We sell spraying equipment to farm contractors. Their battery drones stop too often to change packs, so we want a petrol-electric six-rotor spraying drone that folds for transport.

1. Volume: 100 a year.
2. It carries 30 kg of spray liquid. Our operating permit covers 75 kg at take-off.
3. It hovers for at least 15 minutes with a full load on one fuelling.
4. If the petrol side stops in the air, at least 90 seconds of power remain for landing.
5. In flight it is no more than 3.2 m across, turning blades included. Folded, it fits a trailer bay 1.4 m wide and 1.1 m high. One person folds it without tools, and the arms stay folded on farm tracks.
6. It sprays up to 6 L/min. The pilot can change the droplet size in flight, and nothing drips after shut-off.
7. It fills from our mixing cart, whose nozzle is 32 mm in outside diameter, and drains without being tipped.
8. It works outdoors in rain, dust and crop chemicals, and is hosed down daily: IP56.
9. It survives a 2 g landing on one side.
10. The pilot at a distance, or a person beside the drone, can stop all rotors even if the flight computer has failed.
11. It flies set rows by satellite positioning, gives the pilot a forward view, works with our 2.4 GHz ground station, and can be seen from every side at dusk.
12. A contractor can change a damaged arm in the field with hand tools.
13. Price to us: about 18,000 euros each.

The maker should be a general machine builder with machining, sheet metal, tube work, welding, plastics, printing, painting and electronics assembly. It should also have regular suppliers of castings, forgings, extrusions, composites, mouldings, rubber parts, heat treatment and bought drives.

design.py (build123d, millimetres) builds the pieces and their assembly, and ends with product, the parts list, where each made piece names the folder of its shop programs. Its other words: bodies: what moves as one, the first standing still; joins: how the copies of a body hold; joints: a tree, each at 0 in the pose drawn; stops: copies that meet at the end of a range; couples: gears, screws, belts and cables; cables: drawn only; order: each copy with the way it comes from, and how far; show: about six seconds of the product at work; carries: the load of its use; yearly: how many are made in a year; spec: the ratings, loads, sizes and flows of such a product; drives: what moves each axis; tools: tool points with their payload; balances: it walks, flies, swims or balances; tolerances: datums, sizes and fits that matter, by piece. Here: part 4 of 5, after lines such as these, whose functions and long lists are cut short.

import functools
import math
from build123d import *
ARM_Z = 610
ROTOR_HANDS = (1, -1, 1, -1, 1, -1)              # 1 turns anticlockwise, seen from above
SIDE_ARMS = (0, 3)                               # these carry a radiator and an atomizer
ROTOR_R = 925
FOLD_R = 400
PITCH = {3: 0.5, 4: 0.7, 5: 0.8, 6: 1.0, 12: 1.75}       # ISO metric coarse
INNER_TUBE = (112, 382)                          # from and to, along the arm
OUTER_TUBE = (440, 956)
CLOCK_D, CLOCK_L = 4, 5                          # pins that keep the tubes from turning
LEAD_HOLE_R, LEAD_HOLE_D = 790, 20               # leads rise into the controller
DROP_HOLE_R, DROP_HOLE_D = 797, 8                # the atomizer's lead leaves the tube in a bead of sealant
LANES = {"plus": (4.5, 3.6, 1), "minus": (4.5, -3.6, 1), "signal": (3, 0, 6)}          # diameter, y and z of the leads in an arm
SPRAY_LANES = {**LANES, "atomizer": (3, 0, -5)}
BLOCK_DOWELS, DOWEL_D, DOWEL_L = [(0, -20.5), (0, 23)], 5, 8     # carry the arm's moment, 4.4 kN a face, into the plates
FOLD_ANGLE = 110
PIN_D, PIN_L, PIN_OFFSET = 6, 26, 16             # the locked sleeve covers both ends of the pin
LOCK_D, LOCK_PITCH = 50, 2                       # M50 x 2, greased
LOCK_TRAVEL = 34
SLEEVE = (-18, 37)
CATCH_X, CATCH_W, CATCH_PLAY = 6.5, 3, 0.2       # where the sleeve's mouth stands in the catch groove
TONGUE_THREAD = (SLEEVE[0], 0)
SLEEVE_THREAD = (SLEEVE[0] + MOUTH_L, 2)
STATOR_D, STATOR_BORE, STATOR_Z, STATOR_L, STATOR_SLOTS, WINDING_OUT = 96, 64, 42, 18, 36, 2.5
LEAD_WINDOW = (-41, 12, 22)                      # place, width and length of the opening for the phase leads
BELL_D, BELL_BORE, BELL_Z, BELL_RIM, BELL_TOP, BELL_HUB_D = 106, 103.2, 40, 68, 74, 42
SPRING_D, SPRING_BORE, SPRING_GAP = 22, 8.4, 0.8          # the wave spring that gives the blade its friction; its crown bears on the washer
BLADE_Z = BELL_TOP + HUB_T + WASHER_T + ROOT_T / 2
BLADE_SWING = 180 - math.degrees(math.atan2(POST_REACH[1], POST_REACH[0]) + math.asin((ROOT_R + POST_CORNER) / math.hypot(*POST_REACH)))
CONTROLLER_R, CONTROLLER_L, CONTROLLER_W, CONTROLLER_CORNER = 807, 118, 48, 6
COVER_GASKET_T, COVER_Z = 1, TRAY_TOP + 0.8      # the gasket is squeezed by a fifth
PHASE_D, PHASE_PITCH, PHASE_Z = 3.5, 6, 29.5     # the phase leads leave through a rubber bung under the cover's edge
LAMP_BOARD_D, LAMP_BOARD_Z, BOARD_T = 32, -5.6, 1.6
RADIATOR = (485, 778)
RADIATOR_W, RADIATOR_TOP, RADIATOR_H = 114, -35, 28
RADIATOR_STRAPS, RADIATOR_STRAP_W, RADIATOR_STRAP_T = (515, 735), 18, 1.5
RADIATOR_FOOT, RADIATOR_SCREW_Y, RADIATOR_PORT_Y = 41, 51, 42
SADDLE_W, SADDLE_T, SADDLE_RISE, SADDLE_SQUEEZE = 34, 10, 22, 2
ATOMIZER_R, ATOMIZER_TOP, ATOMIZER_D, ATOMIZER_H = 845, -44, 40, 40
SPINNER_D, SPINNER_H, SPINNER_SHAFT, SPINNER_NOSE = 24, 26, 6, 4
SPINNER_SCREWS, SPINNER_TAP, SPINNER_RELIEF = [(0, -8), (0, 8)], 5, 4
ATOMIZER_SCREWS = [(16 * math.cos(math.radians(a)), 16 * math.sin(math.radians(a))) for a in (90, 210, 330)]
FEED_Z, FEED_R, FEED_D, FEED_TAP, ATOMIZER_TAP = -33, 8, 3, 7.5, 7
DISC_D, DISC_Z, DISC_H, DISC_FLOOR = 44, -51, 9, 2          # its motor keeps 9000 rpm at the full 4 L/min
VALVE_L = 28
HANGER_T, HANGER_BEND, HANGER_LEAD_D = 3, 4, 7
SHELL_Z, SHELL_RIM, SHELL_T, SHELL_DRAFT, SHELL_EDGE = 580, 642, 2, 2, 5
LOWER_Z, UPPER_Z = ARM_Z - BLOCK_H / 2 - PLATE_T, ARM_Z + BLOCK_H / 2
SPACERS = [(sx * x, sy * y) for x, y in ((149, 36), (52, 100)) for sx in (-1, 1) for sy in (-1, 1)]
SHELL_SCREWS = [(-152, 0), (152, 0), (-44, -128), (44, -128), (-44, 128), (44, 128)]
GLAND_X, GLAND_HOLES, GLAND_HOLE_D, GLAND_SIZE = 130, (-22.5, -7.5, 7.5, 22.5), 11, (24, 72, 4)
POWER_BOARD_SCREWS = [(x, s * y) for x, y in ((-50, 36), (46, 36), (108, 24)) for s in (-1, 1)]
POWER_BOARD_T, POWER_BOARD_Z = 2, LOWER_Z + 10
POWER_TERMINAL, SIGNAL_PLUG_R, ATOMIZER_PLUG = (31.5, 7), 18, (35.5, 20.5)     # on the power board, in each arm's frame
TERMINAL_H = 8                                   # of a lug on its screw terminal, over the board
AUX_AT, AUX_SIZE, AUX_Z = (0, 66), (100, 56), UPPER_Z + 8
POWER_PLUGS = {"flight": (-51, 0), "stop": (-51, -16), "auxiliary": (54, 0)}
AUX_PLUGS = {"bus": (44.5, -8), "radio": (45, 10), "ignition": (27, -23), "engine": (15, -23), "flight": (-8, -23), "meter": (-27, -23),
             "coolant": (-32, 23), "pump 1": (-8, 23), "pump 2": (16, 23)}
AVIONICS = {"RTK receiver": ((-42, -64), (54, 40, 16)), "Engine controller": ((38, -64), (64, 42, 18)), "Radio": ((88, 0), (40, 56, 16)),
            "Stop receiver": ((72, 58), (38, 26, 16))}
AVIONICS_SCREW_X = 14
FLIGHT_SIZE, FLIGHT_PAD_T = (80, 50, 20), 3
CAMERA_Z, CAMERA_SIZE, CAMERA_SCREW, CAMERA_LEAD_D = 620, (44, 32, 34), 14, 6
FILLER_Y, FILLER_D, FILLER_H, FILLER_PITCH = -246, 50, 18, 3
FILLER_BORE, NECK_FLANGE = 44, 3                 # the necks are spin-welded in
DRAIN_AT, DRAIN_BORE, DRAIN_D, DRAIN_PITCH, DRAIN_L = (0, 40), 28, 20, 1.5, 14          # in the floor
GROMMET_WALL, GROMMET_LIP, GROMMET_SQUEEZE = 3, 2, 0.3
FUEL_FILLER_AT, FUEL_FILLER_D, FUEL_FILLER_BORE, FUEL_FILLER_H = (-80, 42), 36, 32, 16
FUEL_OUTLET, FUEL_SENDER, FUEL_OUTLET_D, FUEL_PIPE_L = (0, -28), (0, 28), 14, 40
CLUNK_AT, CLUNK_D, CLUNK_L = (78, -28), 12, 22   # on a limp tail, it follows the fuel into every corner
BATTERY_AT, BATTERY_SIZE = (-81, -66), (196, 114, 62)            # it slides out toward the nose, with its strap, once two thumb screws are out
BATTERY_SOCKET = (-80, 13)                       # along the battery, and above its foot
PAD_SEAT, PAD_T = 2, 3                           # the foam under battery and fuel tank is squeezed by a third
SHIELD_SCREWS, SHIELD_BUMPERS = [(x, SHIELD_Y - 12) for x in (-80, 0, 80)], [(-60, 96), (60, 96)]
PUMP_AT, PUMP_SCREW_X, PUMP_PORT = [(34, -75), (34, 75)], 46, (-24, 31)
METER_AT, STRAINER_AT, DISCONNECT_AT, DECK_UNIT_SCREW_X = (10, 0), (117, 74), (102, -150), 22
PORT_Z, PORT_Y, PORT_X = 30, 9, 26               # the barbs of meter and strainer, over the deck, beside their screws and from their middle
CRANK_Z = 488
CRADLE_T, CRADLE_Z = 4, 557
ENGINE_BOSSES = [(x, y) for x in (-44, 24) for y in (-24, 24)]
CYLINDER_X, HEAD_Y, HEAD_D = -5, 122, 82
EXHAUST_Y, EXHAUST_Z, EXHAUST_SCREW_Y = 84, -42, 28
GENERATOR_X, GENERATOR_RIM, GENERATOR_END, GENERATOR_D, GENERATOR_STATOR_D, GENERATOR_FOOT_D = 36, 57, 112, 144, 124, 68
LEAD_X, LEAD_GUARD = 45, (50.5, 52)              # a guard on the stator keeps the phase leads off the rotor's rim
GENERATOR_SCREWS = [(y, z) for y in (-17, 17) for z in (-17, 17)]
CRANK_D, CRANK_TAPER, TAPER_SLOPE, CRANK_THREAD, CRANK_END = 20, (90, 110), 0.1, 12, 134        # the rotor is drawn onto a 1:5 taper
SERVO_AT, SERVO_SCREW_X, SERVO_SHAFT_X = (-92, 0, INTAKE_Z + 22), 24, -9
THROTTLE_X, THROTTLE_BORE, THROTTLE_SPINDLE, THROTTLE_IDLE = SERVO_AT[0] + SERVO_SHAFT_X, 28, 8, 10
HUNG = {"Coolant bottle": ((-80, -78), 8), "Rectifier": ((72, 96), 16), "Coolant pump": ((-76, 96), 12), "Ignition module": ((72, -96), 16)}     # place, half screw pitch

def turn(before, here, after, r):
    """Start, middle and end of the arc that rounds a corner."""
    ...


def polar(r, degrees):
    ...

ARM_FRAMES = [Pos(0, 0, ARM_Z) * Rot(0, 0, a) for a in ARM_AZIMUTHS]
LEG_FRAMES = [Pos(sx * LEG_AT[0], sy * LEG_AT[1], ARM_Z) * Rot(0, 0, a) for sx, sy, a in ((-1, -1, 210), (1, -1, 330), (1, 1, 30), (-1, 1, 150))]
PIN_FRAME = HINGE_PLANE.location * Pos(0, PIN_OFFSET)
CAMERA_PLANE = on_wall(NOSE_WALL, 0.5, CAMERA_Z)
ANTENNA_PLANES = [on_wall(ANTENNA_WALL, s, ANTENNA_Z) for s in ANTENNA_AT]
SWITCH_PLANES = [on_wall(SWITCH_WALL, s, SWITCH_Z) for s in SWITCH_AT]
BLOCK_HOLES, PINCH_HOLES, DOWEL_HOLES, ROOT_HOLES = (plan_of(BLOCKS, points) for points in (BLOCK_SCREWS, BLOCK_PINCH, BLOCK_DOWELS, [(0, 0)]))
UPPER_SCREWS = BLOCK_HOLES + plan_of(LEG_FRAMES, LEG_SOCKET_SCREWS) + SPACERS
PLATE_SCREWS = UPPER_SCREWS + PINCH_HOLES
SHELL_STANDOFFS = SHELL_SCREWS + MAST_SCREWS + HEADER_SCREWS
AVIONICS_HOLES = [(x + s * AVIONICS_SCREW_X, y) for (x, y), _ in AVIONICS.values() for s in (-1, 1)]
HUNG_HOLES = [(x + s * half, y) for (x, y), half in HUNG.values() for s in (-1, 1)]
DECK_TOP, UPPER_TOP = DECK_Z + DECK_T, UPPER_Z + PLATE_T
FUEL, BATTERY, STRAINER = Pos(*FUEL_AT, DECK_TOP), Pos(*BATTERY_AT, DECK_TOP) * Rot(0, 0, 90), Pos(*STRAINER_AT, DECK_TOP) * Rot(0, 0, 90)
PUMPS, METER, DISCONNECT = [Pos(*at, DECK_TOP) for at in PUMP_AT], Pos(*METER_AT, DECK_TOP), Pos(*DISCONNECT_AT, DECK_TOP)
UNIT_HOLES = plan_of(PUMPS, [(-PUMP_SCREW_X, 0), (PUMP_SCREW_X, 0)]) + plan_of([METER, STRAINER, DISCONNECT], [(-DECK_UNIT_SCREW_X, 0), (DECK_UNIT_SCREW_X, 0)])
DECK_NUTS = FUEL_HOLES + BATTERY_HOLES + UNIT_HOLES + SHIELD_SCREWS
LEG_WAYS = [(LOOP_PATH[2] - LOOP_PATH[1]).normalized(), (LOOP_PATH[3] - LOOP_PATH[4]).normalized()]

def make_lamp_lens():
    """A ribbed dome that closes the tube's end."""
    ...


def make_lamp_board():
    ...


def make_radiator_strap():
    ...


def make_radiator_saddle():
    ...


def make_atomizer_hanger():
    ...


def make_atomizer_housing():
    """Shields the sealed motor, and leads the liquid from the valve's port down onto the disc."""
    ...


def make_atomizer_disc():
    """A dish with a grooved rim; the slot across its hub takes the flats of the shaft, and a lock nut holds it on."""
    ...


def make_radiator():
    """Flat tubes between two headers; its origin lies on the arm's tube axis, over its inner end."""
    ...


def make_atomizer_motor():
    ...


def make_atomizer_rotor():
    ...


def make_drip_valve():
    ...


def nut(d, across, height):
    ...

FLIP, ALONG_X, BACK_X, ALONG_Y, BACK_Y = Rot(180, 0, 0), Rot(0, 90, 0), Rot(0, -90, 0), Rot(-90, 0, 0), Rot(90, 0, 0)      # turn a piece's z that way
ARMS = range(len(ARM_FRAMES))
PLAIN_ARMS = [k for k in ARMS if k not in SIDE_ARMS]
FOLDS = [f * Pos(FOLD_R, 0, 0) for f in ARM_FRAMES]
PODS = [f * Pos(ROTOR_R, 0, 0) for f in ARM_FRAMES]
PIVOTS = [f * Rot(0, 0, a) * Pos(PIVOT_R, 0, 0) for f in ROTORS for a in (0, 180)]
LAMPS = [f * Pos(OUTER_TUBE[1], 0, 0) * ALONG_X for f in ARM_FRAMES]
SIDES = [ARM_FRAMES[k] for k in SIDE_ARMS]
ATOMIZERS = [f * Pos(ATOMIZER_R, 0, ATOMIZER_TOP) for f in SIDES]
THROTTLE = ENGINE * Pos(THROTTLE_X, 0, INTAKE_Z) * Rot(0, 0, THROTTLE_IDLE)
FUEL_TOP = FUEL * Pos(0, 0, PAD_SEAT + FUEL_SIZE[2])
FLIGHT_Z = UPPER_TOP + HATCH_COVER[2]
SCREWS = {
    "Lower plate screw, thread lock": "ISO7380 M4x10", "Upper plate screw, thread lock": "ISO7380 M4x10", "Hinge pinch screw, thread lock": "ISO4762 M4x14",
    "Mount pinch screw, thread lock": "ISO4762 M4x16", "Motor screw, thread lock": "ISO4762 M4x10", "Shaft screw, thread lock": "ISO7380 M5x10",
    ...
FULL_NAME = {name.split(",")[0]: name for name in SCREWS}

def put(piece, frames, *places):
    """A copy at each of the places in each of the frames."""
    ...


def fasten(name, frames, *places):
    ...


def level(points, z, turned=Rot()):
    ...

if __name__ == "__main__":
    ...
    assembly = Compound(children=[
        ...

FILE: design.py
        *put(make_lamp_lens(), LAMPS),  # Lamp lens
        *put(make_lamp_board(), LAMPS, Pos(0, 0, LAMP_BOARD_Z)),  # Lamp board

        *put(make_radiator(), SIDES, Pos(RADIATOR[0], 0, 0)),  # Radiator
        *put(make_radiator_strap(), SIDES, *[Pos(r, 0, 0) for r in RADIATOR_STRAPS]),  # Radiator strap
        *put(make_radiator_saddle(), SIDES, *[Plane.YZ.offset(r - SADDLE_T / 2).location for r in RADIATOR_STRAPS]),  # Radiator saddle
        *fasten("Radiator screw", SIDES, *level([(r, s * RADIATOR_SCREW_Y) for r in RADIATOR_STRAPS for s in (-1, 1)], RADIATOR_TOP + RADIATOR_STRAP_T)),  # Radiator screw, thread lock
        *put(make_atomizer_hanger(), [PODS[k] for k in SIDE_ARMS]),  # Atomizer hanger
        *put(make_atomizer_housing(), ATOMIZERS),  # Atomizer housing
        *put(make_atomizer_motor(), ATOMIZERS),  # Atomizer motor
        *put(make_atomizer_rotor(), ATOMIZERS),  # Atomizer rotor
        *put(make_atomizer_disc(), ATOMIZERS, Pos(0, 0, DISC_Z)),  # Atomizer disc
        *put(nut(SPINNER_NOSE, 7, 5), ATOMIZERS, Pos(0, 0, DISC_Z) * FLIP),  # Disc nut
        *put(make_drip_valve(), ATOMIZERS, Pos(-ATOMIZER_D / 2, 0, FEED_Z) * BACK_X),  # Anti-drip valve
        *fasten("Atomizer screw", ATOMIZERS, *level(ATOMIZER_SCREWS, HANGER_T)),  # Atomizer screw, thread lock
        *fasten("Spinner screw", ATOMIZERS, *level(SPINNER_SCREWS, HANGER_T)),  # Spinner screw, thread lock
    ])


# ================================================================ the product
BLUE, BLUE_PLASTIC, BLACK, BLACK_PLASTIC = "#5a9be6 paint", "#5a9be6 plastic", "#17181a paint", "#17181a plastic"
AL, AL_SHEET, AL_HARD, STEEL = "aluminium 6061-T6", "aluminium 5052-H32", "aluminium 7075-T6", "stainless steel 303"
ANODISED = "black anodised"
STAINLESS = {"material": "stainless steel 304", "finish": "stainless steel"}


def made(name, material, finish, **more):
    return {name: {"folder": name.lower().replace(" ", "_"), "material": material, "finish": finish, **more}}


def bought(name, what, material, finish, grams, threads=()):
    return {name: {"bought": what, "material": material, "finish": finish, "grams": grams, **({"threads": list(threads)} if threads else {})}}


def standard(name, what, **more):
    return {name: {"bought": what, **more}}


def thread(d, at, way, length, male=False, pitch=None):
    return {"male": male, "d": d, "pitch": pitch or PITCH[d], "from": list(at), "to": list(Vector(at) + Vector(way) * length)}


def lock_thread(span, male):
    return {"threads": [thread(LOCK_D, (span[0], 0, 0), (1, 0, 0), span[1] - span[0], male, LOCK_PITCH)]}


def neck_thread(d, top, length, male):
    return [thread(d, top, (0, 0, -1), length, male, FILLER_PITCH)]


def hung_threads(name):
    return [thread(4, (s * HUNG[name][1], 0, 0), (0, 0, -1), 8) for s in (-1, 1)]


def foot_threads(half):
    return [thread(3, (s * half, 0, 0), (0, 0, 1), 7) for s in (-1, 1)]


ENGINE_UNIT = "two-stroke opposed twin petrol motor, 250 cm3, water-cooled, 16 kW at 7500 rpm, with crank and coolant sensors"
MOTOR_UNIT = "frameless brushless outrunner motor 9618, 36 slots 42 poles, 100 rpm/V, 52 V 2.6 kW, sensorless"
SPINNER_UNIT = "sealed brushless atomizer motor with built-in driver, 52 V 50 W, 15000 rpm"
SERVO_UNIT = "throttle servo 12 V 6 W, 1.2 N m, metal case"
PIECES = [
    made("Landing loop", AL, BLUE), made("Cross rail", AL, BLUE), made("Deck", AL_SHEET, BLUE),
    made("Spray tank", "HDPE", BLUE_PLASTIC), made("Fuel tank", "HDPE", "#3f6fb4 plastic"),
    made("Tank strap", AL_SHEET, BLUE), made("Fuel strap", AL_SHEET, BLUE), made("Battery strap", AL_SHEET, BLUE),
    made("Heat shield", AL_SHEET, "aluminium"), made("Battery pad", "foam", "black rubber"), made("Fuel tank pad", "foam", "black rubber"),
    made("Lower plate", AL, ANODISED), made("Upper plate", AL, ANODISED), made("Root block", AL, ANODISED), made("Leg socket", AL, ANODISED), made("Spacer", AL, ANODISED),
    made("Power board", "FR4", "green"), made("Auxiliary board", "FR4", "green"), made("Lamp board", "FR4", "white"),
    made("Hub shell", "ABS", BLUE), made("Canopy", "ABS", BLUE), made("Canopy gasket", "foam", "black rubber"), made("Lead gland", "rubber EPDM", "black rubber"),
    made("Isolator seal", "foam", "black rubber"), made("Leg seal", "foam", "black rubber"), made("Arm bung", "rubber EPDM", "black rubber"), made("Spray arm bung", "rubber EPDM", "black rubber"),
    made("Flight tray", AL, ANODISED), made("Flight controller pad", "foam", "black rubber"), made("Status window", "acrylic", "#2a2d33 plastic"),
    made("Mast bracket", AL, BLUE), made("Mast foot", AL, BLUE), made("Mast", AL_HARD, BLUE), made("Engine cradle", AL, ANODISED),
    made("Inner tube", AL, BLUE), made("Outer tube", AL, BLUE), made("Spray arm tube", AL, BLUE), made("Root fairing", "ASA", BLUE_PLASTIC),
    made("Hinge fork", AL_HARD, BLUE), made("Pinch collar", AL, BLUE), made("Hinge tongue", AL_HARD, BLUE, **lock_thread(TONGUE_THREAD, True)),
    made("Lock sleeve", AL_HARD, BLUE, **lock_thread(SLEEVE_THREAD, False)),
    made("Motor mount", AL, ANODISED), made("Motor base", AL, ANODISED), made("Motor bell", AL, ANODISED), made("Motor shaft", STEEL, "stainless steel"),
    made("Thrust ring", STEEL, "stainless steel"), made("Bearing spacer", STEEL, "stainless steel"), made("Blade bush", "stainless steel 420", "stainless steel"),
    made("Blade hub", AL_HARD, ANODISED), made("Blade cap", AL_HARD, ANODISED),
    made("Controller tray", "PA6-GF30", BLACK_PLASTIC), made("Controller cover", AL, ANODISED), made("Controller strap", AL_SHEET, BLUE), made("Lamp lens", "PC", "clear"),
    made("Cover gasket", "rubber EPDM", "black rubber"), made("Duct bung", "rubber EPDM", "black rubber"),
    made("Radiator strap", AL_SHEET, BLUE), made("Radiator saddle", "rubber EPDM", "black rubber"),
    made("Atomizer hanger", AL_SHEET, ANODISED), made("Atomizer housing", AL, ANODISED), made("Atomizer disc", "acetal (POM)", BLACK_PLASTIC),

    bought("Motor stator", MOTOR_UNIT, "copper", "copper", 470), bought("Motor magnet rotor", MOTOR_UNIT, "steel", "steel", 135),
    bought("Propeller blade CCW", "folding propeller blade 34.7 x 11 inch, anticlockwise, carbon-filled nylon", "PA6-GF30", "#3a3b3d plastic", 100),
    bought("Propeller blade CW", "folding propeller blade 34.7 x 11 inch, clockwise, carbon-filled nylon", "PA6-GF30", "#3a3b3d plastic", 100),
    bought("Blade washer", "acetal thrust washer 8.1 x 24 x 0.5", "acetal (POM)", BLACK_PLASTIC, 0.3), bought("Shaft washer", "ISO 7093 large washer M5, A2", "stainless steel 304", "stainless steel", 1.5),
    bought("Blade spring", f"single-wave spring washer {SPRING_BORE} x {SPRING_D} x 0.5, free height 1.5, 90 N at {SPRING_GAP}", "stainless spring steel 301", "stainless steel", 1.3),
    bought("Speed controller", "field-oriented speed controller board, fully potted, with sealed keyed plugs, 52 V bus, 100 V transistors, 80 A lasting, 120 A peak, CAN, enable input, 12 V lamp output", "FR4", "green", 80),
    bought("Radiator", "brazed aluminium radiator 293 x 114 x 28 with bleed screw, filled", "aluminium", BLUE, 820,
           [thread(4, (r - RADIATOR[0], s * RADIATOR_SCREW_Y, RADIATOR_TOP), (0, 0, -1), 7.5) for r in RADIATOR_STRAPS for s in (-1, 1)]),
    bought("Atomizer motor", SPINNER_UNIT, "stainless steel 304", "stainless steel", 38, [thread(3, (x, y, 0), (0, 0, -1), SPINNER_TAP) for x, y in SPINNER_SCREWS]),
    bought("Atomizer rotor", SPINNER_UNIT, "stainless steel 304", "stainless steel", 24, [thread(SPINNER_NOSE, (0, 0, DISC_Z - 6.5), (0, 0, 1), 8.5, True)]),
    bought("Anti-drip valve", "anti-drip check valve M6 with thread sealant, 0.7 bar, for 8 mm hose", "acetal (POM)", BLACK_PLASTIC, 4, [thread(6, (0, 0, 0), (0, 0, -1), 6, True)]),
    bought("Engine", ENGINE_UNIT, "aluminium", "aluminium", 5200,
           [thread(6, (x, y, CRADLE_Z - CRANK_Z), (0, 0, -1), 15) for x, y in ENGINE_BOSSES] + [thread(5, (GENERATOR_X, y, z), (-1, 0, 0), 14) for y, z in GENERATOR_SCREWS]
           + [thread(5, (CYLINDER_X, s * EXHAUST_Y + t * EXHAUST_SCREW_Y, EXHAUST_Z), (0, 0, 1), 12) for s in (-1, 1) for t in (-1, 1)]
           + [thread(3, (SERVO_AT[0] + s * SERVO_SCREW_X, 0, SERVO_AT[2]), (0, 0, -1), 7) for s in (-1, 1)]),
    bought("Crankshaft", ENGINE_UNIT, "steel", "steel", 820, [thread(CRANK_THREAD, (CRANK_TAPER[1], 0, 0), (1, 0, 0), CRANK_END - CRANK_TAPER[1], True)]),
    bought("Generator stator", "starter-generator stator, 3 phases, 58 V 14 kW, with lead guard", "copper", "copper", 2300),
    bought("Generator rotor", "starter-generator magnet rotor 144 mm, N38UH magnets for 180 C, 1:5 taper", "steel", BLACK, 1380),
    bought("Generator key", "DIN 6885 parallel key 5 x 5 x 10", "steel", "steel", 2), bought("Generator washer", "DIN 6340 hardened washer 13 x 35 x 5", "steel", "steel", 32),
    bought("Silencer", "two-stroke silencer 44 x 136, double-walled with insulating mat", "stainless steel 304", "#2b2a28 paint", 260),
    bought("Air filter", "foam air filter 76 mm with clamp neck 44", "foam", "#4a1619 plastic", 55),
    bought("Throttle servo", SERVO_UNIT, "aluminium", BLACK, 56), bought("Servo shaft", SERVO_UNIT, "steel", "steel", 4), bought("Throttle valve", ENGINE_UNIT, "brass", "brass", 22),
    bought("Isolator", "captive rubber isolator 28 x 24, M6 both ends", "rubber NBR", "black rubber", 28,
           [thread(6, (0, 0, 0), (0, 0, 1), 10), thread(6, (0, 0, LOWER_Z - CRADLE_Z - CRADLE_T), (0, 0, -1), 10)]),
    bought("Coolant bottle", "closed coolant pot 0.2 L with strainer and bleed screw, filled", "aluminium", "#8f9290 paint", 310, hung_threads("Coolant bottle")),
    bought("Header tank", "coolant header tank 0.11 L with 1.1 bar filler cap and mounting tab, half filled", "aluminium", "#8f9290 paint", 150),
    bought("Coolant pump", "brushless coolant pump with built-in driver, 52 V 60 W, 11 L/min at 1 bar", "PPS-GF40", BLACK_PLASTIC, 210, hung_threads("Coolant pump")),
    bought("Rectifier", "water-cooled active rectifier and starter, 58 V 280 A, with 300 A fuse and load-dump limit at 62 V", "aluminium", BLACK, 440, hung_threads("Rectifier")),
    bought("Ignition module", "twin ignition module 12 V 8 W, potted in a metal case", "aluminium", BLACK, 150, hung_threads("Ignition module")),
    bought("Filler neck", "spin-weld tank neck 50 mm", "HDPE", BLUE_PLASTIC, 14, neck_thread(FILLER_D, (0, 0, FILLER_H), FILLER_H - NECK_FLANGE, True)),
    bought("Fuel neck", "spin-weld tank neck 36 mm", "HDPE", BLUE_PLASTIC, 8, neck_thread(FUEL_FILLER_D, (0, 0, FUEL_FILLER_H), FUEL_FILLER_H - NECK_FLANGE, True)),
    bought("Filler cap", "vented tank cap 50 mm", "PP", BLUE_PLASTIC, 18, neck_thread(FILLER_D, (0, 0, 0), FILLER_H - 4, False)),
    bought("Fuel cap", "fuel cap 36 mm with breather", "PA6", BLACK_PLASTIC, 12, neck_thread(FUEL_FILLER_D, (0, 0, 0), FUEL_FILLER_H - 4, False)),
    bought("Fuel outlet", "push-in fuel elbow, for 6 mm hose", "PA6", BLACK_PLASTIC, 4), bought("Fuel grommet", "top-hat tank grommet 8 x 14", "rubber NBR", "black rubber", 1),
    bought("Fuel clunk", "weighted felt fuel clunk 12 x 22", "brass", "brass", 12), bought("Fuel sender", "capacitive fuel level sender 8 x 112, 5 V", "aluminium", "aluminium", 14),
    bought("Tank outlet", "push-in dip pipe with elbow, for 12 mm hose", "PP", BLACK_PLASTIC, 20), bought("Tank grommet", "top-hat tank grommet 16 x 22", "rubber FKM", "black rubber", 3),
    bought("Tank vent", "push-in float air vent 16 mm", "PP", BLACK_PLASTIC, 9), bought("Line strainer", "line strainer 50 mesh with screw cap, for 12 mm hose", "PP", BLACK_PLASTIC, 35),
    bought("Drain boss", "spin-weld drain boss M20 x 1.5", "HDPE", BLUE_PLASTIC, 6, [thread(DRAIN_D, (0, 0, -NECK_FLANGE), (0, 0, 1), DRAIN_L, False, DRAIN_PITCH)]),
    bought("Drain plug", "drain plug M20 x 1.5 with FKM seal", "PP", BLACK_PLASTIC, 5, [thread(DRAIN_D, (0, 0, 0), (0, 0, 1), DRAIN_L - 2, True, DRAIN_PITCH)]),
    bought("Thumb screw", "DIN 464 knurled thumb screw M4 x 6 with nylon patch", "stainless steel 304", "stainless steel", 8, [thread(4, (0, 0, 0), (0, 0, -1), 6, True)]),
    bought("Spray pump", "brushless diaphragm spray pump with built-in driver, 52 V 30 W, 4 L/min, FKM", "PP", BLACK_PLASTIC, 330),
    bought("Flow meter", "flow meter 0.25 to 20 L/min with two outlets, 5 V", "PP", BLACK_PLASTIC, 70),
    bought("Battery", "sealed hard-case lithium-ion battery 14S 51.8 V 10 Ah 25 C, IP67, with protection, thermistor and keyed plug", "ABS", "#35609f plastic", 2900),
    bought("Battery disconnect", "anti-spark battery disconnect switch with 250 A fuse, 80 V", "PA6-GF30", BLACK_PLASTIC, 130),
    bought("Flight controller", "flight controller with three inertial units and two diode-joined supply inputs, 5 V 3 W", "ABS", "#30343a plastic", 75),
    bought("RTK receiver", "RTK receiver 5 V 1 W", "aluminium", "#30343a paint", 45, foot_threads(AVIONICS_SCREW_X)),
    bought("Engine controller", "engine controller and bus governor 12 V 3 W", "aluminium", "#30343a paint", 70, foot_threads(AVIONICS_SCREW_X)),
    bought("Radio", "2.4 GHz control and video radio with two-pole remote stop relay, 12 V 4 W", "aluminium", "#30343a paint", 55, foot_threads(AVIONICS_SCREW_X)),
    bought("Stop receiver", "868 MHz stop receiver with built-in antenna and two-pole latching relay, 12 V 0.5 W, with hand-held stop transmitter", "ABS", "#30343a plastic", 30, foot_threads(AVIONICS_SCREW_X)),
    bought("Arm fuse", "slow board fuse 80 A, 80 V, carries 110 A for 60 s and opens within 1 s at 480 A", "PA6-GF30", BLACK_PLASTIC, 2),
    bought("Camera", "sealed 120 degree camera 12 V 2 W", "ABS", BLACK_PLASTIC, 55, foot_threads(CAMERA_SCREW)),
    bought("Rod antenna", "2.4 GHz bulkhead rod antenna with elbow", "TPE", BLACK_PLASTIC, 10, [thread(6, (0, 0, 0), (0, 0, -1), 7, True, 0.75)]),
    *[bought(name, "sealed two-pole toggle switch 30 V 3 A with M6 bush", "stainless steel 304", "stainless steel", 5, [thread(6, (0, 0, -SHELL_T), (0, 0, 1), 7, True, 0.75)]) for name in ("Kill switch", "Arming switch")],
    bought("Bulkhead seal", "sealing washer 6 x 10 x 1.2", "rubber EPDM", "black rubber", 0.1), bought("Screw seal", "sealing washer 3 x 7 x 1.2", "rubber EPDM", "black rubber", 0.05),
    bought("Gap pad", "thermal gap pad 60 x 30 x 6, 3 W/mK", "silicone", "grey rubber", 30), bought("Shield bumper", "self-adhesive silicone bumper 10 x 7", "silicone", "grey rubber", 0.7),
    bought("Satellite antenna", "RTK satellite antenna with compass", "ASA", BLUE_PLASTIC, 40),

    standard("Bearing outer ring", "BEARING 6001"), standard("Bearing inner ring", "BEARING 6001"), standard("Sleeve seal", "ORING 45x2"),
    bought("Hinge pin", f"hardened hinge pin {PIN_D} h6 x {PIN_L}", "stainless steel 420", "stainless steel", 5.7),
    *[standard(name, f"ISO2338 {CLOCK_D}x{CLOCK_L}", **STAINLESS) for name in ("Clocking pin", "Mount pin")], standard("Block dowel", f"ISO2338 {DOWEL_D}x{DOWEL_L}", **STAINLESS),
    standard("Root nut", "CLINCH M4"), standard("Tray nut", "CLINCH M3"), standard("Disc nut", "ISO10511 M4", **STAINLESS),
    standard("Deck nut", "CLINCH M4"), standard("Flange nut", "CLINCH M5"), standard("Antenna nut", "ISO4035 M6x0.75"), standard("Generator nut", "ISO7040 M12"),
    standard("Shell standoff", "STANDOFF M3x6"), standard("Power board standoff", "STANDOFF M3x10"), standard("Auxiliary board standoff", "STANDOFF M3x8"),
    standard("Canopy standoff", "STANDOFF M3x12"), standard("Switch nut", "ISO4035 M6x0.75"),
    *[standard(name, what, **STAINLESS) for name, what in SCREWS.items()],
]


def copies(name, count=1, k=0):
    """The names of the k-th lot of so many copies."""
    return [f"{FULL_NAME.get(name, name)}-{k * count + n + 1}" for n in range(count)]


def copy(name, k=0):
    return copies(name, 1, k)[0]


def outer_tube(k):
    return copy("Spray arm tube", SIDE_ARMS.index(k)) if k in SIDE_ARMS else copy("Outer tube", PLAIN_ARMS.index(k))


def arm_bung(k):
    return copy("Spray arm bung", SIDE_ARMS.index(k)) if k in SIDE_ARMS else copy("Arm bung", PLAIN_ARMS.index(k))


def mount_pinch_screws(k):
    return copies("Hanger pinch screw", 2, SIDE_ARMS.index(k)) if k in SIDE_ARMS else copies("Mount pinch screw", 2, PLAIN_ARMS.index(k))


def blade_name(k, b):
    return copies("Propeller blade CCW" if ROTOR_HANDS[k] > 0 else "Propeller blade CW", 2, k // 2)[b]


def lots(k, **counts):
    return [c for name, count in counts.items() for c in copies(name.replace("_", " "), count, k)]


def point(frame, *at):
    return [round(v, 3) for v in (frame * Pos(*at)).position]


def heading(frame, *way):
    return [round(v, 5) for v in ((frame * Pos(*way)).position - frame.position).normalized()]


BODIES = {"frame": ["Lower plate-1"], "crankshaft": ["Crankshaft-1", "Generator key-1", "Generator rotor-1", "Generator washer-1", "Generator nut-1"], "throttle": ["Throttle valve-1", "Servo shaft-1"]}
JOINTS = [{"name": "crankshaft", "type": "hinge", "on": "frame", "moves": "crankshaft", "at": [0, 0, CRANK_Z], "axis": [1, 0, 0]},
          {"name": "throttle", "type": "hinge", "on": "frame", "moves": "throttle", "at": point(THROTTLE, 0, 0, 0), "axis": [0, 0, 1], "range": [0, 90 - THROTTLE_IDLE]}]
DRIVES = [{"joint": "crankshaft", "by": ["Engine-1", "Crankshaft-1"], "rated": 18, "peak": 20, "speed": 7500 * 6},
          {"joint": "throttle", "by": ["Throttle servo-1", "Servo shaft-1"], "rated": 0.4, "peak": 1.2, "speed": 400}]
STOPS = []
JOINS = [
    *[[copy("Cross rail", k), other, "weld"] for k in (0, 1) for other in (copy("Landing loop", k), "Deck-1")],        # TIG, then the frame is aged
    *[[c, "Deck-1", "press"] for c in copies("Deck nut", len(DECK_NUTS)) + copies("Flange nut", 4)],
    *[[c, "Lower plate-1", "press"] for c in copies("Shell standoff", len(SHELL_STANDOFFS)) + copies("Power board standoff", len(POWER_BOARD_SCREWS))],
    *[[c, "Upper plate-1", "press"] for c in copies("Auxiliary board standoff", 4) + copies("Canopy standoff", 6) + copies("Root nut", 6) + copies("Tray nut", 4)],
    *[[c, "Deck-1", "glue"] for c in ["Battery pad-1", *copies("Fuel tank pad", 2)]],
    *[[c, "Heat shield-1", "glue"] for c in copies("Shield bumper", 2)], ["Gap pad-1", "Upper plate-1", "glue"],
    *[[c, "Power board-1", "glue"] for c in copies("Arm fuse", 6)],        # soldered
    ["Filler neck-1", "Spray tank-1", "weld"], ["Drain boss-1", "Spray tank-1", "weld"], ["Fuel neck-1", "Fuel tank-1", "weld"],        # spin welds
    *[[c, "Spray tank-1", "press"] for c in copies("Tank grommet", 2)], ["Tank outlet-1", "Tank grommet-1", "press"], ["Tank vent-1", "Tank grommet-2", "press"],
    *[[c, "Fuel tank-1", "press"] for c in copies("Fuel grommet", 2)], ["Fuel outlet-1", "Fuel grommet-1", "press"], ["Fuel sender-1", "Fuel grommet-2", "press"], ["Fuel clunk-1", "Fuel tank-1", "rests"],
    ["Air filter-1", "Engine-1", "clamp"],
    ["Flight controller pad-1", "Flight tray-1", "glue"], ["Flight controller-1", "Flight controller pad-1", "glue"], ["Canopy gasket-1", "Canopy-1", "glue"],
    ["Status window-1", "Canopy-1", "glue"], ["Mast-1", "Mast foot-1", "glue"], ["Satellite antenna-1", "Mast-1", "glue"], *[[c, "Lower plate-1", "glue"] for c in copies("Lead gland", 2) + copies("Isolator seal", 4) + copies("Leg seal", 4)],
]
COUPLES = []
UNLOCKED, CAUGHT = (360 * travel / LOCK_PITCH for travel in (LOCK_TRAVEL, CATCH_X - SLEEVE[0]))
for k in ARMS:
    n, fold, pod = k + 1, FOLDS[k], PODS[k]
    inner, outer, fork, tongue, sleeve = copy("Inner tube", k), outer_tube(k), copy("Hinge fork", k), copy("Hinge tongue", k), copy("Lock sleeve", k)
    collar, root = copy("Pinch collar", k), copy("Root block", k)
    base, bell, shaft, mount = copy("Motor base", k), copy("Motor bell", k), copy("Motor shaft", k), copy("Motor mount", k)
    BODIES[f"arm {n}"] = [fork, collar, outer, copy("Hinge pin", k), copies("Clocking pin", 2, k)[1], copies("Hinge pinch screw", 2, k)[1], *mount_pinch_screws(k), *lots(
        k, Motor_mount=1, Mount_pin=1, Motor_base=1, Motor_screw=4, Motor_stator=1, Bearing_outer_ring=2, Controller_tray=1, Controller_cover=1,
        Speed_controller=1, Cover_gasket=1, Duct_bung=1, Cover_screw=4, Controller_strap=1, Strap_screw=2, Lamp_lens=1, Lamp_board=1)]
    BODIES[f"sleeve {n}"] = [sleeve, copy("Sleeve seal", k)]
    BODIES[f"rotor {n}"] = lots(k, Motor_bell=1, Motor_magnet_rotor=1, Motor_shaft=1, Thrust_ring=1, Bearing_spacer=1, Bearing_inner_ring=2, Shaft_washer=1, Shaft_screw=1,
                                Blade_hub=1, Blade_cap=1, Hub_screw=4, Blade_bush=2, Blade_washer=4, Blade_spring=2, Blade_screw=2)
    JOINTS += [
        {"name": f"fold {n}", "type": "hinge", "on": "frame", "moves": f"arm {n}", "at": point(fold * PIN_FRAME, 0, 0, 0),
         "axis": heading(fold * PIN_FRAME, 0, 0, 1), "range": [0, FOLD_ANGLE], "holds_by": [sleeve, tongue],
         "after": {f"sleeve {n}.turn": UNLOCKED, f"blade {n}a": 90, f"blade {n}b": -90}},
        {"name": f"sleeve {n}", "type": "turn-slide", "on": f"arm {n}", "moves": f"sleeve {n}", "at": point(fold, 0, 0, 0), "axis": heading(fold, 1, 0, 0), "range": [0, LOCK_TRAVEL]},
        {"name": f"rotor {n}", "type": "hinge", "on": f"arm {n}", "moves": f"rotor {n}", "at": point(pod, 0, 0, BELL_TOP), "axis": [0, 0, ROTOR_HANDS[k]]},
    ]
    DRIVES.append({"joint": f"rotor {n}", "by": [copy("Motor stator", k), copy("Motor magnet rotor", k)], "rated": 5.5, "peak": 11, "speed": 4500 * 6})
    STOPS += [{"joint": f"fold {n}", "at": at, "between": [tongue, fork]} for at in (0, FOLD_ANGLE)]
    STOPS += [{"joint": f"sleeve {n}.slide", "at": 0, "between": [sleeve, fork]}, {"joint": f"sleeve {n}.slide", "at": LOCK_TRAVEL, "between": [sleeve, collar]}]
    COUPLES.append({"follows": f"sleeve {n}.slide", "drive": f"sleeve {n}.turn", "ratio": LOCK_PITCH / 360, "between": [sleeve, tongue]})
    for b, letter in enumerate("ab"):
        name = f"blade {n}{letter}"
        BODIES[name] = [blade_name(k, b)]
        JOINTS.append({"name": name, "type": "hinge", "on": f"rotor {n}", "moves": name, "at": point(PIVOTS[2 * k + b], 0, 0, BLADE_Z), "axis": [0, 0, 1],
                       "range": [-round(BLADE_SWING, 1), round(BLADE_SWING, 1)], "holds_by": [copies("Blade washer", 4, k)[2 * b + 1], blade_name(k, b)]})
        STOPS += [{"joint": name, "at": s * round(BLADE_SWING, 1), "between": [blade_name(k, b), copy("Blade hub", k)]} for s in (-1, 1)]
    JOINS += [
        [root, inner, "clamp"], [copy("Root fairing", k), "Hub shell-1", "glue"], *[[c, root, "press"] for c in copies("Block dowel", 4, k)],
        [tongue, inner, "clamp"], [collar, fork, "clamp"], [fork, outer, "clamp"], [mount, outer, "clamp"], [copy("Mount pin", k), mount, "press"],
        [copy("Hinge pin", k), fork, "glue"], *[[pin, half, "glue"] for pin, half in zip(copies("Clocking pin", 2, k), (tongue, fork))],        # retaining compound: no press stress in the 7075
        [copy("Duct bung", k), copy("Controller tray", k), "glue"],
        [copy("Motor stator", k), base, "glue"], [copy("Motor magnet rotor", k), bell, "glue"], [shaft, bell, "press"],
        *[[c, base, "press"] for c in copies("Bearing outer ring", 2, k)],
        [copy("Speed controller", k), copy("Controller cover", k), "glue"], [arm_bung(k), inner, "press"],
        [copy("Controller tray", k), outer, "glue"],        # bedded and potted round its leads in polyurethane sealant
        [copy("Lamp lens", k), outer, "glue"], [copy("Lamp board", k), copy("Lamp lens", k), "glue"],
    ]
for s, k in enumerate(SIDE_ARMS):
    BODIES[f"arm {k + 1}"] += lots(s, Radiator=1, Radiator_strap=2, Radiator_saddle=2, Radiator_screw=4, Atomizer_hanger=1, Atomizer_housing=1, Atomizer_motor=1, Atomizer_screw=3, Spinner_screw=2) + [copy("Anti-drip valve", s)]
    BODIES[f"atomizer {s + 1}"] = lots(s, Atomizer_rotor=1, Atomizer_disc=1, Disc_nut=1)
    JOINTS.append({"name": f"atomizer {s + 1}", "type": "hinge", "on": f"arm {k + 1}", "moves": f"atomizer {s + 1}", "at": point(ATOMIZERS[s], 0, 0, -SPINNER_H), "axis": [0, 0, 1]})
    DRIVES.append({"joint": f"atomizer {s + 1}", "by": lots(s, Atomizer_motor=1, Atomizer_rotor=1), "rated": 0.03, "peak": 0.08, "speed": 15000 * 6})
    JOINS += [*[[c, outer_tube(k), "clamp"] for c in copies("Radiator strap", 2, s)], *[[c, copy("Radiator", s), "glue"] for c in copies("Radiator saddle", 2, s)]]

# ---------------------------------------------------------------- order of assembly
ABOVE, BELOW = [0, 0, 1], [0, 0, -1]


def step(names, way=None, travel=0, **more):
    return {"put": [names] if isinstance(names, str) else names, **({"from": list(way), "travel": travel} if way else {}), **more}


def group(name, steps, way, travel, **more):
    return [{"group": name, "steps": steps}, step("@" + name, way, travel, **more)]


def motor_steps(k):
    rings = list(zip(copies("Bearing outer ring", 2, k), copies("Bearing inner ring", 2, k)))
    bell = [step(copy("Motor bell", k)), step(copy("Motor shaft", k), ABOVE, 50), step(copy("Thrust ring", k), BELOW, 40), step(copy("Motor magnet rotor", k), BELOW, 30)]
    return [step(copy("Motor base", k)), step(list(rings[1]), ABOVE, 20), step(copy("Motor stator", k), ABOVE, 30), *group(f"bell {k + 1}", bell, ABOVE, 40),
            step(copy("Bearing spacer", k), BELOW, 35), step(list(rings[0]), BELOW, 20), step(copy("Shaft washer", k), BELOW, 10), step(copy("Shaft screw", k), BELOW, 20)]


def arm_steps(k):
    out, back, side, other = (heading(ARM_FRAMES[k], *way) for way in ((1, 0, 0), (-1, 0, 0), (0, 1, 0), (0, -1, 0)))
    pins, pinch = copies("Clocking pin", 2, k), copies("Hinge pinch screw", 2, k)
    sleeve = [step(copy("Lock sleeve", k)), step(copy("Sleeve seal", k), out, 15)]
    cover = [step(copy("Controller cover", k)), step(copy("Speed controller", k), BELOW, 15)]
    lamp = [step(copy("Lamp lens", k)), step(copy("Lamp board", k), back, 10)]
    pod = [step(copy("Motor mount", k)), *group(f"motor {k + 1}", motor_steps(k), ABOVE, 20), step(copies("Motor screw", 4, k), BELOW, 15)]
    steps = [
        step(copy("Hinge fork", k)), step(copy("Hinge tongue", k), back, 20), step(copy("Hinge pin", k), heading(FOLDS[k] * PIN_FRAME, 0, 0, -1), 45),
        *group(f"sleeve {k + 1}", sleeve, out, 115), step(copy("Pinch collar", k), out, 25),
        step(copy("Inner tube", k), back, 60), step(outer_tube(k), out, 70), step(pins, side, 10), step(pinch, side, 20), step(arm_bung(k), back, 10),
        step(copy("Controller tray", k), ABOVE, 20), *group(f"pod {k + 1}", pod, out, 100), step(copy("Mount pin", k), side, 10),
        step(copy("Duct bung", k), ABOVE, 12), step(copy("Cover gasket", k), ABOVE, 10),
        *group(f"cover {k + 1}", cover, ABOVE, 15), step(copies("Cover screw", 4, k), ABOVE, 15), step(copy("Controller strap", k), BELOW, 50),
        step(copies("Strap screw", 2, k)[0], other, 12), step(copies("Strap screw", 2, k)[1], side, 12), *group(f"lamp {k + 1}", lamp, out, 15),
    ]
    if k in SIDE_ARMS:
        s = SIDE_ARMS.index(k)
        atomizer = [step(copy("Atomizer housing", s)), step(lots(s, Atomizer_motor=1, Atomizer_rotor=1), ABOVE, 60), step(copy("Atomizer disc", s), BELOW, 20), step(copy("Disc nut", s), BELOW, 10),
                    step(copy("Anti-drip valve", s), back, 10), step(copy("Atomizer hanger", s), ABOVE, 10), step(copies("Atomizer screw", 3, s) + copies("Spinner screw", 2, s), ABOVE, 12)]
        radiator = [step(copy("Radiator", s)), step(copies("Radiator saddle", 2, s), ABOVE, 10)]
        steps += [*group(f"atomizer {s + 1}", atomizer, BELOW, 30), *group(f"radiator {s + 1}", radiator, BELOW, 30),
                  step(copies("Radiator strap", 2, s), ABOVE, 65), step(copies("Radiator screw", 4, s), ABOVE, 12)]
    return group(f"arm {k + 1}", steps + [step(mount_pinch_screws(k), side, 22)], out, 125)


def propeller_steps(k):
    washers = copies("Blade washer", 4, k)
    return [step(copy("Blade hub", k), ABOVE, 10), step(copies("Hub screw", 4, k), ABOVE, 30), step(copies("Blade bush", 2, k), ABOVE, 15), step(washers[::2], ABOVE, 15),
            step([blade_name(k, 0), blade_name(k, 1)], ABOVE, 20), step(washers[1::2], ABOVE, 10), step(copies("Blade spring", 2, k), ABOVE, 10), step(copy("Blade cap", k), ABOVE, 10),
            step(copies("Blade screw", 2, k), ABOVE, 25)]

DOWN_LEGS = list((LEG_WAYS[0] + LEG_WAYS[1]).normalized())
GEAR_STEPS = [
    step("Landing loop-1"), step("Cross rail-1", DOWN_LEGS, 60), step("Deck-1", [0, 1, 0], 40),
    *group("far loop", [step("Landing loop-2"), step("Cross rail-2", [0, -DOWN_LEGS[1], DOWN_LEGS[2]], 60)], [0, 1, 0], 60),
    step(copies("Deck nut", len(DECK_NUTS)), BELOW, 8), step(copies("Flange nut", 4)[::2], [1, 0, 0], 8), step(copies("Flange nut", 4)[1::2], [-1, 0, 0], 8),
    *group("tank", [step("Spray tank-1"), step("Filler neck-1", ABOVE, 10), step("Filler cap-1", ABOVE, 20), step("Drain boss-1", BELOW, 15), step("Drain plug-1", BELOW, 15),
                    step(copies("Tank grommet", 2), ABOVE, 12)], None, 0, path=[[0, 0, -21], [0, -720, 0]]),
    step(copies("Tank strap", 2), BELOW, 210), step(copies("Tank screw", 4)[::2], [-1, 0, 0], 12), step(copies("Tank screw", 4)[1::2], [1, 0, 0], 12),
    step("Tank outlet-1", path=[[0, 0, 208], [-60, 0, 0], [0, 300, 0]]), step("Tank vent-1", path=[[0, 0, 20], [-200, 0, 0]]),
    step(["Battery pad-1", *copies("Fuel tank pad", 2), *copies("Spray pump", 2), "Flow meter-1", "Line strainer-1"], ABOVE, 60), step("Battery disconnect-1", ABOVE, 60),
    step(copies("Deck screw", len(UNIT_HOLES)), ABOVE, 60),
    *group("shield", [step("Heat shield-1"), step(copies("Shield bumper", 2), [0, 1, 0], 10)], ABOVE, 60), step(copies("Shield screw", len(SHIELD_SCREWS)), ABOVE, 145),
    *group("fuel", [step("Fuel tank-1"), step("Fuel neck-1", ABOVE, 10), step("Fuel clunk-1", path=[[0, 0, 20], [FUEL_FILLER_AT[0] - CLUNK_AT[0], FUEL_FILLER_AT[1] - CLUNK_AT[1], 0], [0, 0, 130]]),
                    step("Fuel cap-1", ABOVE, 20), step(copies("Fuel grommet", 2), ABOVE, 10), step(["Fuel outlet-1", "Fuel sender-1"], ABOVE, 120)], None, 0, path=[[0, 0, 2], [0, 200, 0]]),
    step("Fuel strap-1", ABOVE, 145), step(copies("Hold-down screw", 2), ABOVE, 125),
]
ENGINE_STEPS = [
    step(["Engine-1", "Crankshaft-1", "Throttle valve-1"]), step("Generator stator-1", [1, 0, 0], 105), step(copies("Generator screw", 4), [1, 0, 0], 80), step("Generator key-1", ABOVE, 10),
    step("Generator rotor-1", [1, 0, 0], 85), step("Generator washer-1", [1, 0, 0], 25), step("Generator nut-1", [1, 0, 0], 20), step(copies("Silencer", 2), BELOW, 15), step(copies("Silencer screw", 4), BELOW, 18),
    step("Air filter-1", [-1, 0, 0], 20), step(["Throttle servo-1", "Servo shaft-1"], ABOVE, 10), step(copies("Servo screw", 2), ABOVE, 12),
    *group("cradle", [step("Engine cradle-1"), step(copies("Isolator", 4), ABOVE, 10), step(copies("Isolator screw", 4), BELOW, 18)], ABOVE, 20),
    step(copies("Engine screw", 4), ABOVE, 22), *[step(copy(name), path=[[0, 0, -4], [0, math.copysign(120, y), 0]]) for name, ((_, y), _) in HUNG.items()],
    step(copies("Cradle screw", len(HUNG_HOLES)), ABOVE, 14),
]
WALL_STEPS = [
    step("Camera-1", CAMERA_PLANE.z_dir, 10), step(copies("Camera screw", 2), -CAMERA_PLANE.z_dir, 12),
    step(copies("Rod antenna", 2), ANTENNA_PLANES[0].z_dir, 12), step(copies("Bulkhead seal", 2), -ANTENNA_PLANES[0].z_dir, 10),
    step(copies("Antenna nut", 2), -ANTENNA_PLANES[0].z_dir, 10),
    step(copies("Bulkhead seal", 2, 1), -SWITCH_PLANES[0].z_dir, 10),
    step(["Kill switch-1", "Arming switch-1"], -SWITCH_PLANES[0].z_dir, 18), step(copies("Switch nut", 2), SWITCH_PLANES[0].z_dir, 18),
]
MAST_STEPS = [step("Mast bracket-1"), step("Mast foot-1", ABOVE, 10), step(copy("Mast screw"), BELOW, 14)]
HUB_STEPS = [
    step("Lower plate-1"), step(copies("Shell standoff", len(SHELL_STANDOFFS)), ABOVE, 10), step(copies("Power board standoff", len(POWER_BOARD_SCREWS)), BELOW, 14),
    *[s for k in ARMS for s in group(f"block {k + 1}", [step(copy("Root block", k)), step(copies("Block dowel", 4, k)[:2], BELOW, 10), step(copies("Block dowel", 4, k)[2:], ABOVE, 10)], ABOVE, 10)],
    step(copies("Leg socket", 4) + copies("Spacer", len(SPACERS)), ABOVE, 10), step(copies("Lower plate screw", len(PLATE_SCREWS)), BELOW, 14),
    *group("power board", [step("Power board-1"), step(copies("Arm fuse", 6), ABOVE, 10)], ABOVE, 45), step(copies("Board screw", len(POWER_BOARD_SCREWS)), ABOVE, 12),
    step(copies("Lead gland", 2) + copies("Isolator seal", 4) + copies("Leg seal", 4), BELOW, 10), step("Hub shell-1", BELOW, 70),
    step(copies("Screw seal", len(SHELL_SCREWS)), BELOW, 5), step(copies("Shell screw", len(SHELL_SCREWS)), BELOW, 12), *WALL_STEPS,
    *[step(copy("Root fairing", k), heading(ARM_FRAMES[k], 1, 0, 0), 10) for k in ARMS],
    *group("mast foot", MAST_STEPS, BELOW, 70), step("Header tank-1", BELOW, 60), step(copies("Bracket screw", 4), BELOW, 16),
    *group("generator set", ENGINE_STEPS, BELOW, 40), step(copies("Isolator screw", 4, 1), ABOVE, 16),
]
UPPER_STEPS = [
    step("Upper plate-1"), step(copies("Auxiliary board standoff", 4) + copies("Canopy standoff", 6) + copies("Tray nut", 4), BELOW, 16), step(copies("Root nut", 6), ABOVE, 5), step([copy(name) for name in AVIONICS], ABOVE, 10),
    step(copies("Avionics screw", len(AVIONICS_HOLES)), BELOW, 12), step("Gap pad-1", ABOVE, 10), step("Auxiliary board-1", ABOVE, 10),
    step(copies("Board screw", len(POWER_BOARD_SCREWS) + 4)[-4:], ABOVE, 12),
]
ORDER = [
    *GEAR_STEPS, *group("hub", HUB_STEPS, ABOVE, 260), *[step(copy("Leg screw", k), heading(f, -1, 0, 0), 44) for k, f in enumerate(LEG_FRAMES)],
    *[s for k in ARMS for s in arm_steps(k)], *group("avionics", UPPER_STEPS, ABOVE, 30), step(copies("Root screw", 6), ABOVE, 14),
    step(copies("Upper plate screw", len(UPPER_SCREWS)), ABOVE, 14), step(copies("Root pinch screw", len(PINCH_HOLES)), ABOVE, 40),
    *group("flight tray", [step("Flight tray-1"), step("Flight controller pad-1", ABOVE, 10), step("Flight controller-1", ABOVE, 10)], ABOVE, 30), step(copies("Tray screw", 4), ABOVE, 30),
    *group("canopy", [step("Canopy-1"), step("Canopy gasket-1", BELOW, 10), step("Status window-1", ABOVE, 5)], ABOVE, 50),
    step(copies("Screw seal", 6, 1), ABOVE, 5), step(copies("Canopy screw", 6), ABOVE, 12),
    step("Mast-1", ABOVE, 25), step("Satellite antenna-1", ABOVE, 15), *[s for k in ARMS for s in propeller_steps(k)],
    *group("battery", [step("Battery-1"), step("Battery strap-1", ABOVE, 70)], None, 0, path=[[0, 0, 2], [-300, 0, 0]]), step(copies("Thumb screw", 2), path=[[0, 0, 10], [-300, 0, 0]]),
]

# ---------------------------------------------------------------- cables and hoses
# Rails
#   52 V bus, 215 A in hover; the flight controller holds peaks to 450 A: generator, fused rectifier (280 A) and 35 mm2 leads to the power board;
#       the 14S battery (250 A) joins it through the fused disconnect on 25 mm2 leads and covers the peaks. The rectifier limits the bus to 62 V.
#   5 V A, 1 A: a fused converter on the power board, for the flight controller and its RTK receiver alone.
#   The auxiliary board, fed through a 10 A fuse, has a fuse for each of its outlets and for each of its four converters of 1 A:
#       5 V B for the flight controller's second input, 12 V for radio and camera, 12 V for engine controller and servo, 12 V for the ignition.
# Loads
#   Rotor motors 1 to 6: three phase leads from their speed controllers; two 6 mm2 leads (36 A in hover, 110 A for seconds) and a CAN and enable lead
#       from the power board, in a braided sleeve through the hinge. Their ring lugs are M5 on plus and M4 on minus, so that they can't be swapped.
#       Each plus lead has an 80 A fuse on the power board.
#   Lamps: 12 V from the speed controller. Atomizer motors (1 A, driver built in): 52 V and pulse lead from the power board, with a 3 A fuse there for each.
#   Spray pumps (0.6 A each) and coolant pump (1.2 A), drivers built in: 52 V and pulse lead from the auxiliary board.
#   Flow meter: 5 V B through 100 ohms, and a pulse input by way of that board.
#   Throttle servo, ignition timing, the rectifier's starter input, fuel sender, battery thermistor and cell taps: engine controller.
#   Crank and coolant sensors: by way of the ignition module. Satellite antenna: RTK receiver.
#   The enable line of all six speed controllers is a wired loop through the arming switch, the kill switch, the radio's stop relay, which the
#   pilot works from outside the rotors' sweep, and the stop receiver's relay, which a person beside the drone works by a hand-held transmitter:
#   any of them stops the drives without the flight controller. The second poles of kill switch and relays stop the engine.
#   The stop receiver gets its 12 V through the radio's plug. The disconnect takes the battery off the bus.
# Plugs, lugs with their screws, sleeves, hose clips and cable ties go with their cable, and a hose ends at the tip of its barb
RED, DARK, COOLANT, FUEL_LINE = "#b02018 rubber", "black rubber", "#bcd6c4 rubber", "#d9d884 rubber"
LEAD_BEND = 3.1                                  # bend radius in diameters
WAVE_L, WAVE_H = 40, 10


def cable(d, finish, corners, frame=Pos(), body="frame"):
    """A cable round the given corners; body is a name, or gives the name for a point."""
    points = [Vector(c) for c in corners]
    through = [(points[0], points[1] - points[0])]
    for before, here, after in zip(points, points[1:], points[2:]):
        start, _, end = turn(before, here, after, LEAD_BEND * d)
        through += [(start, here - before), (end, after - here)]
    through.append((points[-1], points[-1] - points[-2]))
    through = [(p, way) for k, (p, way) in enumerate(through) if not k or (p - through[k - 1][0]).length > 1]
    return {"d": d, "finish": finish, "through": [[body(p) if callable(body) else body, point(frame, *p), heading(frame, *way)] for p, way in through]}


def arch(d, start, end, top, finish=DARK):
    return cable(d, finish, [start, (*start[:2], top), (*end[:2], top), end])


def waves(start, count, y, z):
    """Slack in an arm tube."""
    return [(start, y, z), *[(start + WAVE_L * (n + 0.5), y + WAVE_H * (-1) ** n, z) for n in range(count)], (start + WAVE_L * count, y, z)]


def along_arm(lane):
    """A lead's way through both tubes and the hinge's passage, with the 32 of slack that folding takes."""
    _, y, z = SPRAY_LANES[lane]
    return [*waves(FOLD_R - 240, 5, y, z), (FOLD_R, y + 0.5, z), *waves(FOLD_R + 70, 6, y, z)]


def arm_cables(k):
    frame, arm = ARM_FRAMES[k], f"arm {k + 1}"
    side = lambda p: arm if p.X > FOLD_R + 10 else "frame"
    board, under, socket = POWER_BOARD_Z + POWER_BOARD_T - ARM_Z, COVER_Z + 2, COVER_Z - 2
    r, across = POWER_TERMINAL
    window, leads = ROTOR_R + LEAD_WINDOW[0], []
    for lane, finish in (("plus", RED), ("minus", DARK)):
        d, y, z = LANES[lane]
        lug, wide = [(r + out, math.copysign(across, y), board + TERMINAL_H) for out in (0, 12)], math.copysign(4, y)
        leads.append(cable(d, finish, [*lug, (r + 34, y, z), *along_arm(lane), (LEAD_HOLE_R - 18, wide, z), (LEAD_HOLE_R + 10, wide, socket), (CONTROLLER_R + 2, wide, socket)], frame, side))
    d, y, z = LANES["signal"]
    leads.append(cable(d, DARK, [(SIGNAL_PLUG_R, y, board), (SIGNAL_PLUG_R, y, z), *along_arm("signal"), (LEAD_HOLE_R - 4, y, z), (LEAD_HOLE_R - 4, y, under)], frame, side))
    leads.append(cable(2, DARK, [(LEAD_HOLE_R + 5, 0, under), (LEAD_HOLE_R + 5, 0, 8), (OUTER_TUBE[1] + LAMP_BOARD_Z, 0, 8)], frame, arm))
    leads += [cable(PHASE_D, DARK, [(CONTROLLER_R + 32, v, PHASE_Z), (window - 1, v, PHASE_Z), (window + 3, v, STATOR_Z - WINDING_OUT)], frame, arm) for v in (-PHASE_PITCH, 0, PHASE_PITCH)]
    if k in SIDE_ARMS:
        d, y, z = SPRAY_LANES["atomizer"]
        leads.append(cable(d, DARK, [(*ATOMIZER_PLUG, board), (*ATOMIZER_PLUG, 0), (INNER_TUBE[0] - 35, y, z - 2), (INNER_TUBE[0] - 15, y, z), *along_arm("atomizer"), (DROP_HOLE_R, y, z),
                                     (DROP_HOLE_R, y, -30), (ATOMIZER_R, y, -30), (ATOMIZER_R, y, ATOMIZER_TOP + SPINNER_RELIEF)], frame, side))
    return leads


def on_arm(k, *at):
    return tuple(point(ARM_FRAMES[k], *at))


def by_side(p):
    """The body that carries a point of a hose which runs out along arm 1 or arm 4."""
    return "frame" if abs(p.Y) < FOLD_R + 10 else "arm 1" if p.Y < 0 else "arm 4"


def spray_hose(s, k):
    """From pump s out to the atomizer of arm k; it is tied under the radiator, and nowhere enters the hub."""
    way, valve, low = 2 * s - 1, ATOMIZER_R - ATOMIZER_D / 2 - VALVE_L, RADIATOR_TOP - RADIATOR_H - 4
    x, y, z = pump_port(s, way)
    rise = [(-40, 146, 390), (-44, 150, 448), (-20, 320, 456)] if s else [(14, -140, 372), (84, -240, 420)]
    outside = [(RADIATOR[0] - 30, 0, low), (RADIATOR[1] - 40, 0, low), (valve - 25, 0, ATOMIZER_TOP + FEED_Z), (valve, 0, ATOMIZER_TOP + FEED_Z)]
    return cable(8, DARK, [(x, y, z), (x, y + 25 * way, z), *rise, *[on_arm(k, *p) for p in outside]], body=by_side)


def pump_port(s, way):
    return point(PUMPS[s], PUMP_PORT[0], way * PUMP_PORT[1], PORT_Z)


def on_hung(name, at):
    return point(Pos(*HUNG[name][0], CRADLE_Z), *at)


def through_gland(k, n, below, above):
    """The n-th thin lead through hole k of the nose gland, from its unit below to its socket on the upper plate."""
    dx, dy = polar(2.8, 120 * n)
    x, y = dx - GLAND_X, GLAND_HOLES[k] + dy
    return cable(3, DARK, [*below, (x, y, SHELL_Z - 16), (x, y, UPPER_TOP + 6 + 3 * n), *above])


def box_side(name, x, y):
    """A socket half way up the side of an avionics box; x and y run from -1 to 1."""
    (cx, cy), (length, width, height) = AVIONICS[name]
    return cx + x * length / 2, cy + y * width / 2, UPPER_TOP + height / 2


def box_top(name, x, y):
    return *box_side(name, x, y)[:2], UPPER_TOP + AVIONICS[name][1][2]


def on_aux(name):
    return AUX_AT[0] + AUX_PLUGS[name][0], AUX_AT[1] + AUX_PLUGS[name][1], AUX_Z + BOARD_T


def down_to(at, top=668):
    return [(*at[:2], top), at]


def radiator_port(k, s):
    return [on_arm(k, RADIATOR[0] - out, s * RADIATOR_PORT_Y, RADIATOR_TOP - 10) for out in (10, 50)]


def on_engine(at):
    return at[0], at[1], at[2] + CRANK_Z


def wall_inside(plane, depth):
    return tuple(plane.from_local_coords((0, 0, -depth)))


FLIGHT_TOP, POWER_TOP = FLIGHT_Z + FLIGHT_PAD_T + FLIGHT_SIZE[2] - 6, POWER_BOARD_Z + POWER_BOARD_T
BATTERY_TOP, DISCONNECT_TOP, PORT_LEVEL = DECK_TOP + PAD_SEAT + BATTERY_SIZE[2], DECK_TOP + 36, DECK_TOP + PORT_Z
BATTERY_PLUG = point(BATTERY, BATTERY_SOCKET[0], -BATTERY_SIZE[1] / 2 - 10, PAD_SEAT + BATTERY_SOCKET[1])
FUEL_ELBOW = FUEL_TOP * Pos(*FUEL_OUTLET, GROMMET_LIP)
CABLES = [
    *[lead for k in ARMS for lead in arm_cables(k)],
    # generator, rectifier and battery to the power board
    *[cable(10, DARK, [on_engine((LEAD_X, *polar(GENERATOR_FOOT_D / 2, a))), (LEAD_X, HUNG["Rectifier"][0][1] - 12, z)]) for a, z in ((10, 503), (30, 519), (50, 535))],
    *[cable(11, DARK, [(100, y, z), (137, y, z), (GLAND_X, GLAND_HOLES[k], z + 6), (GLAND_X, GLAND_HOLES[k], POWER_BOARD_Z)]) for k, y, z in ((3, 104, 531), (2, 100, 514))],
    *[cable(10, DARK, [(x, -138, DISCONNECT_TOP), *over, (GLAND_X, GLAND_HOLES[k], z), (GLAND_X, GLAND_HOLES[k], POWER_BOARD_Z)])
      for k, x, over, z in ((0, 110, [(118, -136, 462), (136, -76, 520)], 534), (1, 96, [(104, -130, 444), (142, -72, 498)], 518))],
    *[cable(10, DARK, [(BATTERY_PLUG[0], y, BATTERY_PLUG[2]), (24, y, BATTERY_PLUG[2]), (50, y, 316), (72, y, 308), (DISCONNECT_AT[0] - 17, y, 308)]) for y in (BATTERY_PLUG[1] - 6.5, BATTERY_PLUG[1] + 6.5)],
    # power board, auxiliary board and avionics
    cable(4, RED, [(*POWER_PLUGS["auxiliary"], POWER_TOP), (*POWER_PLUGS["auxiliary"], 668), *down_to(on_aux("bus"))]),
    cable(4, DARK, [(*POWER_PLUGS["flight"], POWER_TOP), (*POWER_PLUGS["flight"], 618), (-76, 0, 622), (-76, 0, 668), *down_to((-30, 0, FLIGHT_TOP))]),
    arch(3, on_aux("flight"), (-28, 14, FLIGHT_TOP), 668), arch(3, on_aux("engine"), box_top("Engine controller", 0.2, 0.5), 674), arch(3, on_aux("radio"), box_top("Radio", 0, 0.6), 666),
    arch(3, (-28, -14, FLIGHT_TOP), box_top("RTK receiver", 0.4, 0.2), 666), arch(3, (26, -16, FLIGHT_TOP), box_top("Engine controller", -0.5, 0), 666),
    arch(3, (30, 2, FLIGHT_TOP), box_top("Radio", -0.3, -0.2), 664),
    cable(3, DARK, [tuple(CAMERA_PLANE.origin), wall_inside(CAMERA_PLANE, 52), (-112, 0, 662), (-60, -24, 674), (60, -20, 674), box_top("Radio", -0.2, -0.6)]),
    *[cable(2, DARK, [wall_inside(p, 7), wall_inside(p, 16), (70 + 8 * n, -119, 622), (70 + 8 * n, -119, 643), (84 + 8 * n, -60, 643), box_side("Radio", -0.2 + 0.4 * n, -1)]) for n, p in enumerate(ANTENNA_PLANES)],
    # the stop loop: power board, radio's relay, stop receiver's relay, kill switch, arming switch; and their second poles
    cable(2.5, RED, [(*POWER_PLUGS["stop"], POWER_TOP), (*POWER_PLUGS["stop"], 620), (-72, -16, 624), (-72, -16, 664), (-50, 8, 677), (96, 8, 677), box_top("Radio", 0.4, 0.3)]),
    cable(2, RED, [wall_inside(SWITCH_PLANES[0], 18), wall_inside(SWITCH_PLANES[0], 26), (71, 112, 626), (71, 112, 643), box_side("Stop receiver", 0, 1)]),
    cable(4, RED, [box_side("Stop receiver", 0.3, -1), box_side("Radio", -0.5, 1)]),
    cable(2, RED, [wall_inside(SWITCH_PLANES[0], 18), wall_inside(SWITCH_PLANES[0], 25), wall_inside(SWITCH_PLANES[1], 25), wall_inside(SWITCH_PLANES[1], 18)]),
    cable(2, DARK, [wall_inside(SWITCH_PLANES[0], 18), wall_inside(SWITCH_PLANES[0], 26), (76, 114, 626), (76, 114, 641), (97, 72, 643), (116, 40, 643), (116, -40, 643), (88, -64, 644), box_side("Engine controller", 1, 0)]),
    cable(2, DARK, [wall_inside(SWITCH_PLANES[1], 18), wall_inside(SWITCH_PLANES[1], 26), (64, 117, 626), (64, 117, 642), (58, 60, 664), (30, 16, 664), (30, 16, FLIGHT_TOP)]),
    arch(2, box_top("Radio", 0.4, -0.7), box_top("Engine controller", 0.8, 0.5), 662),
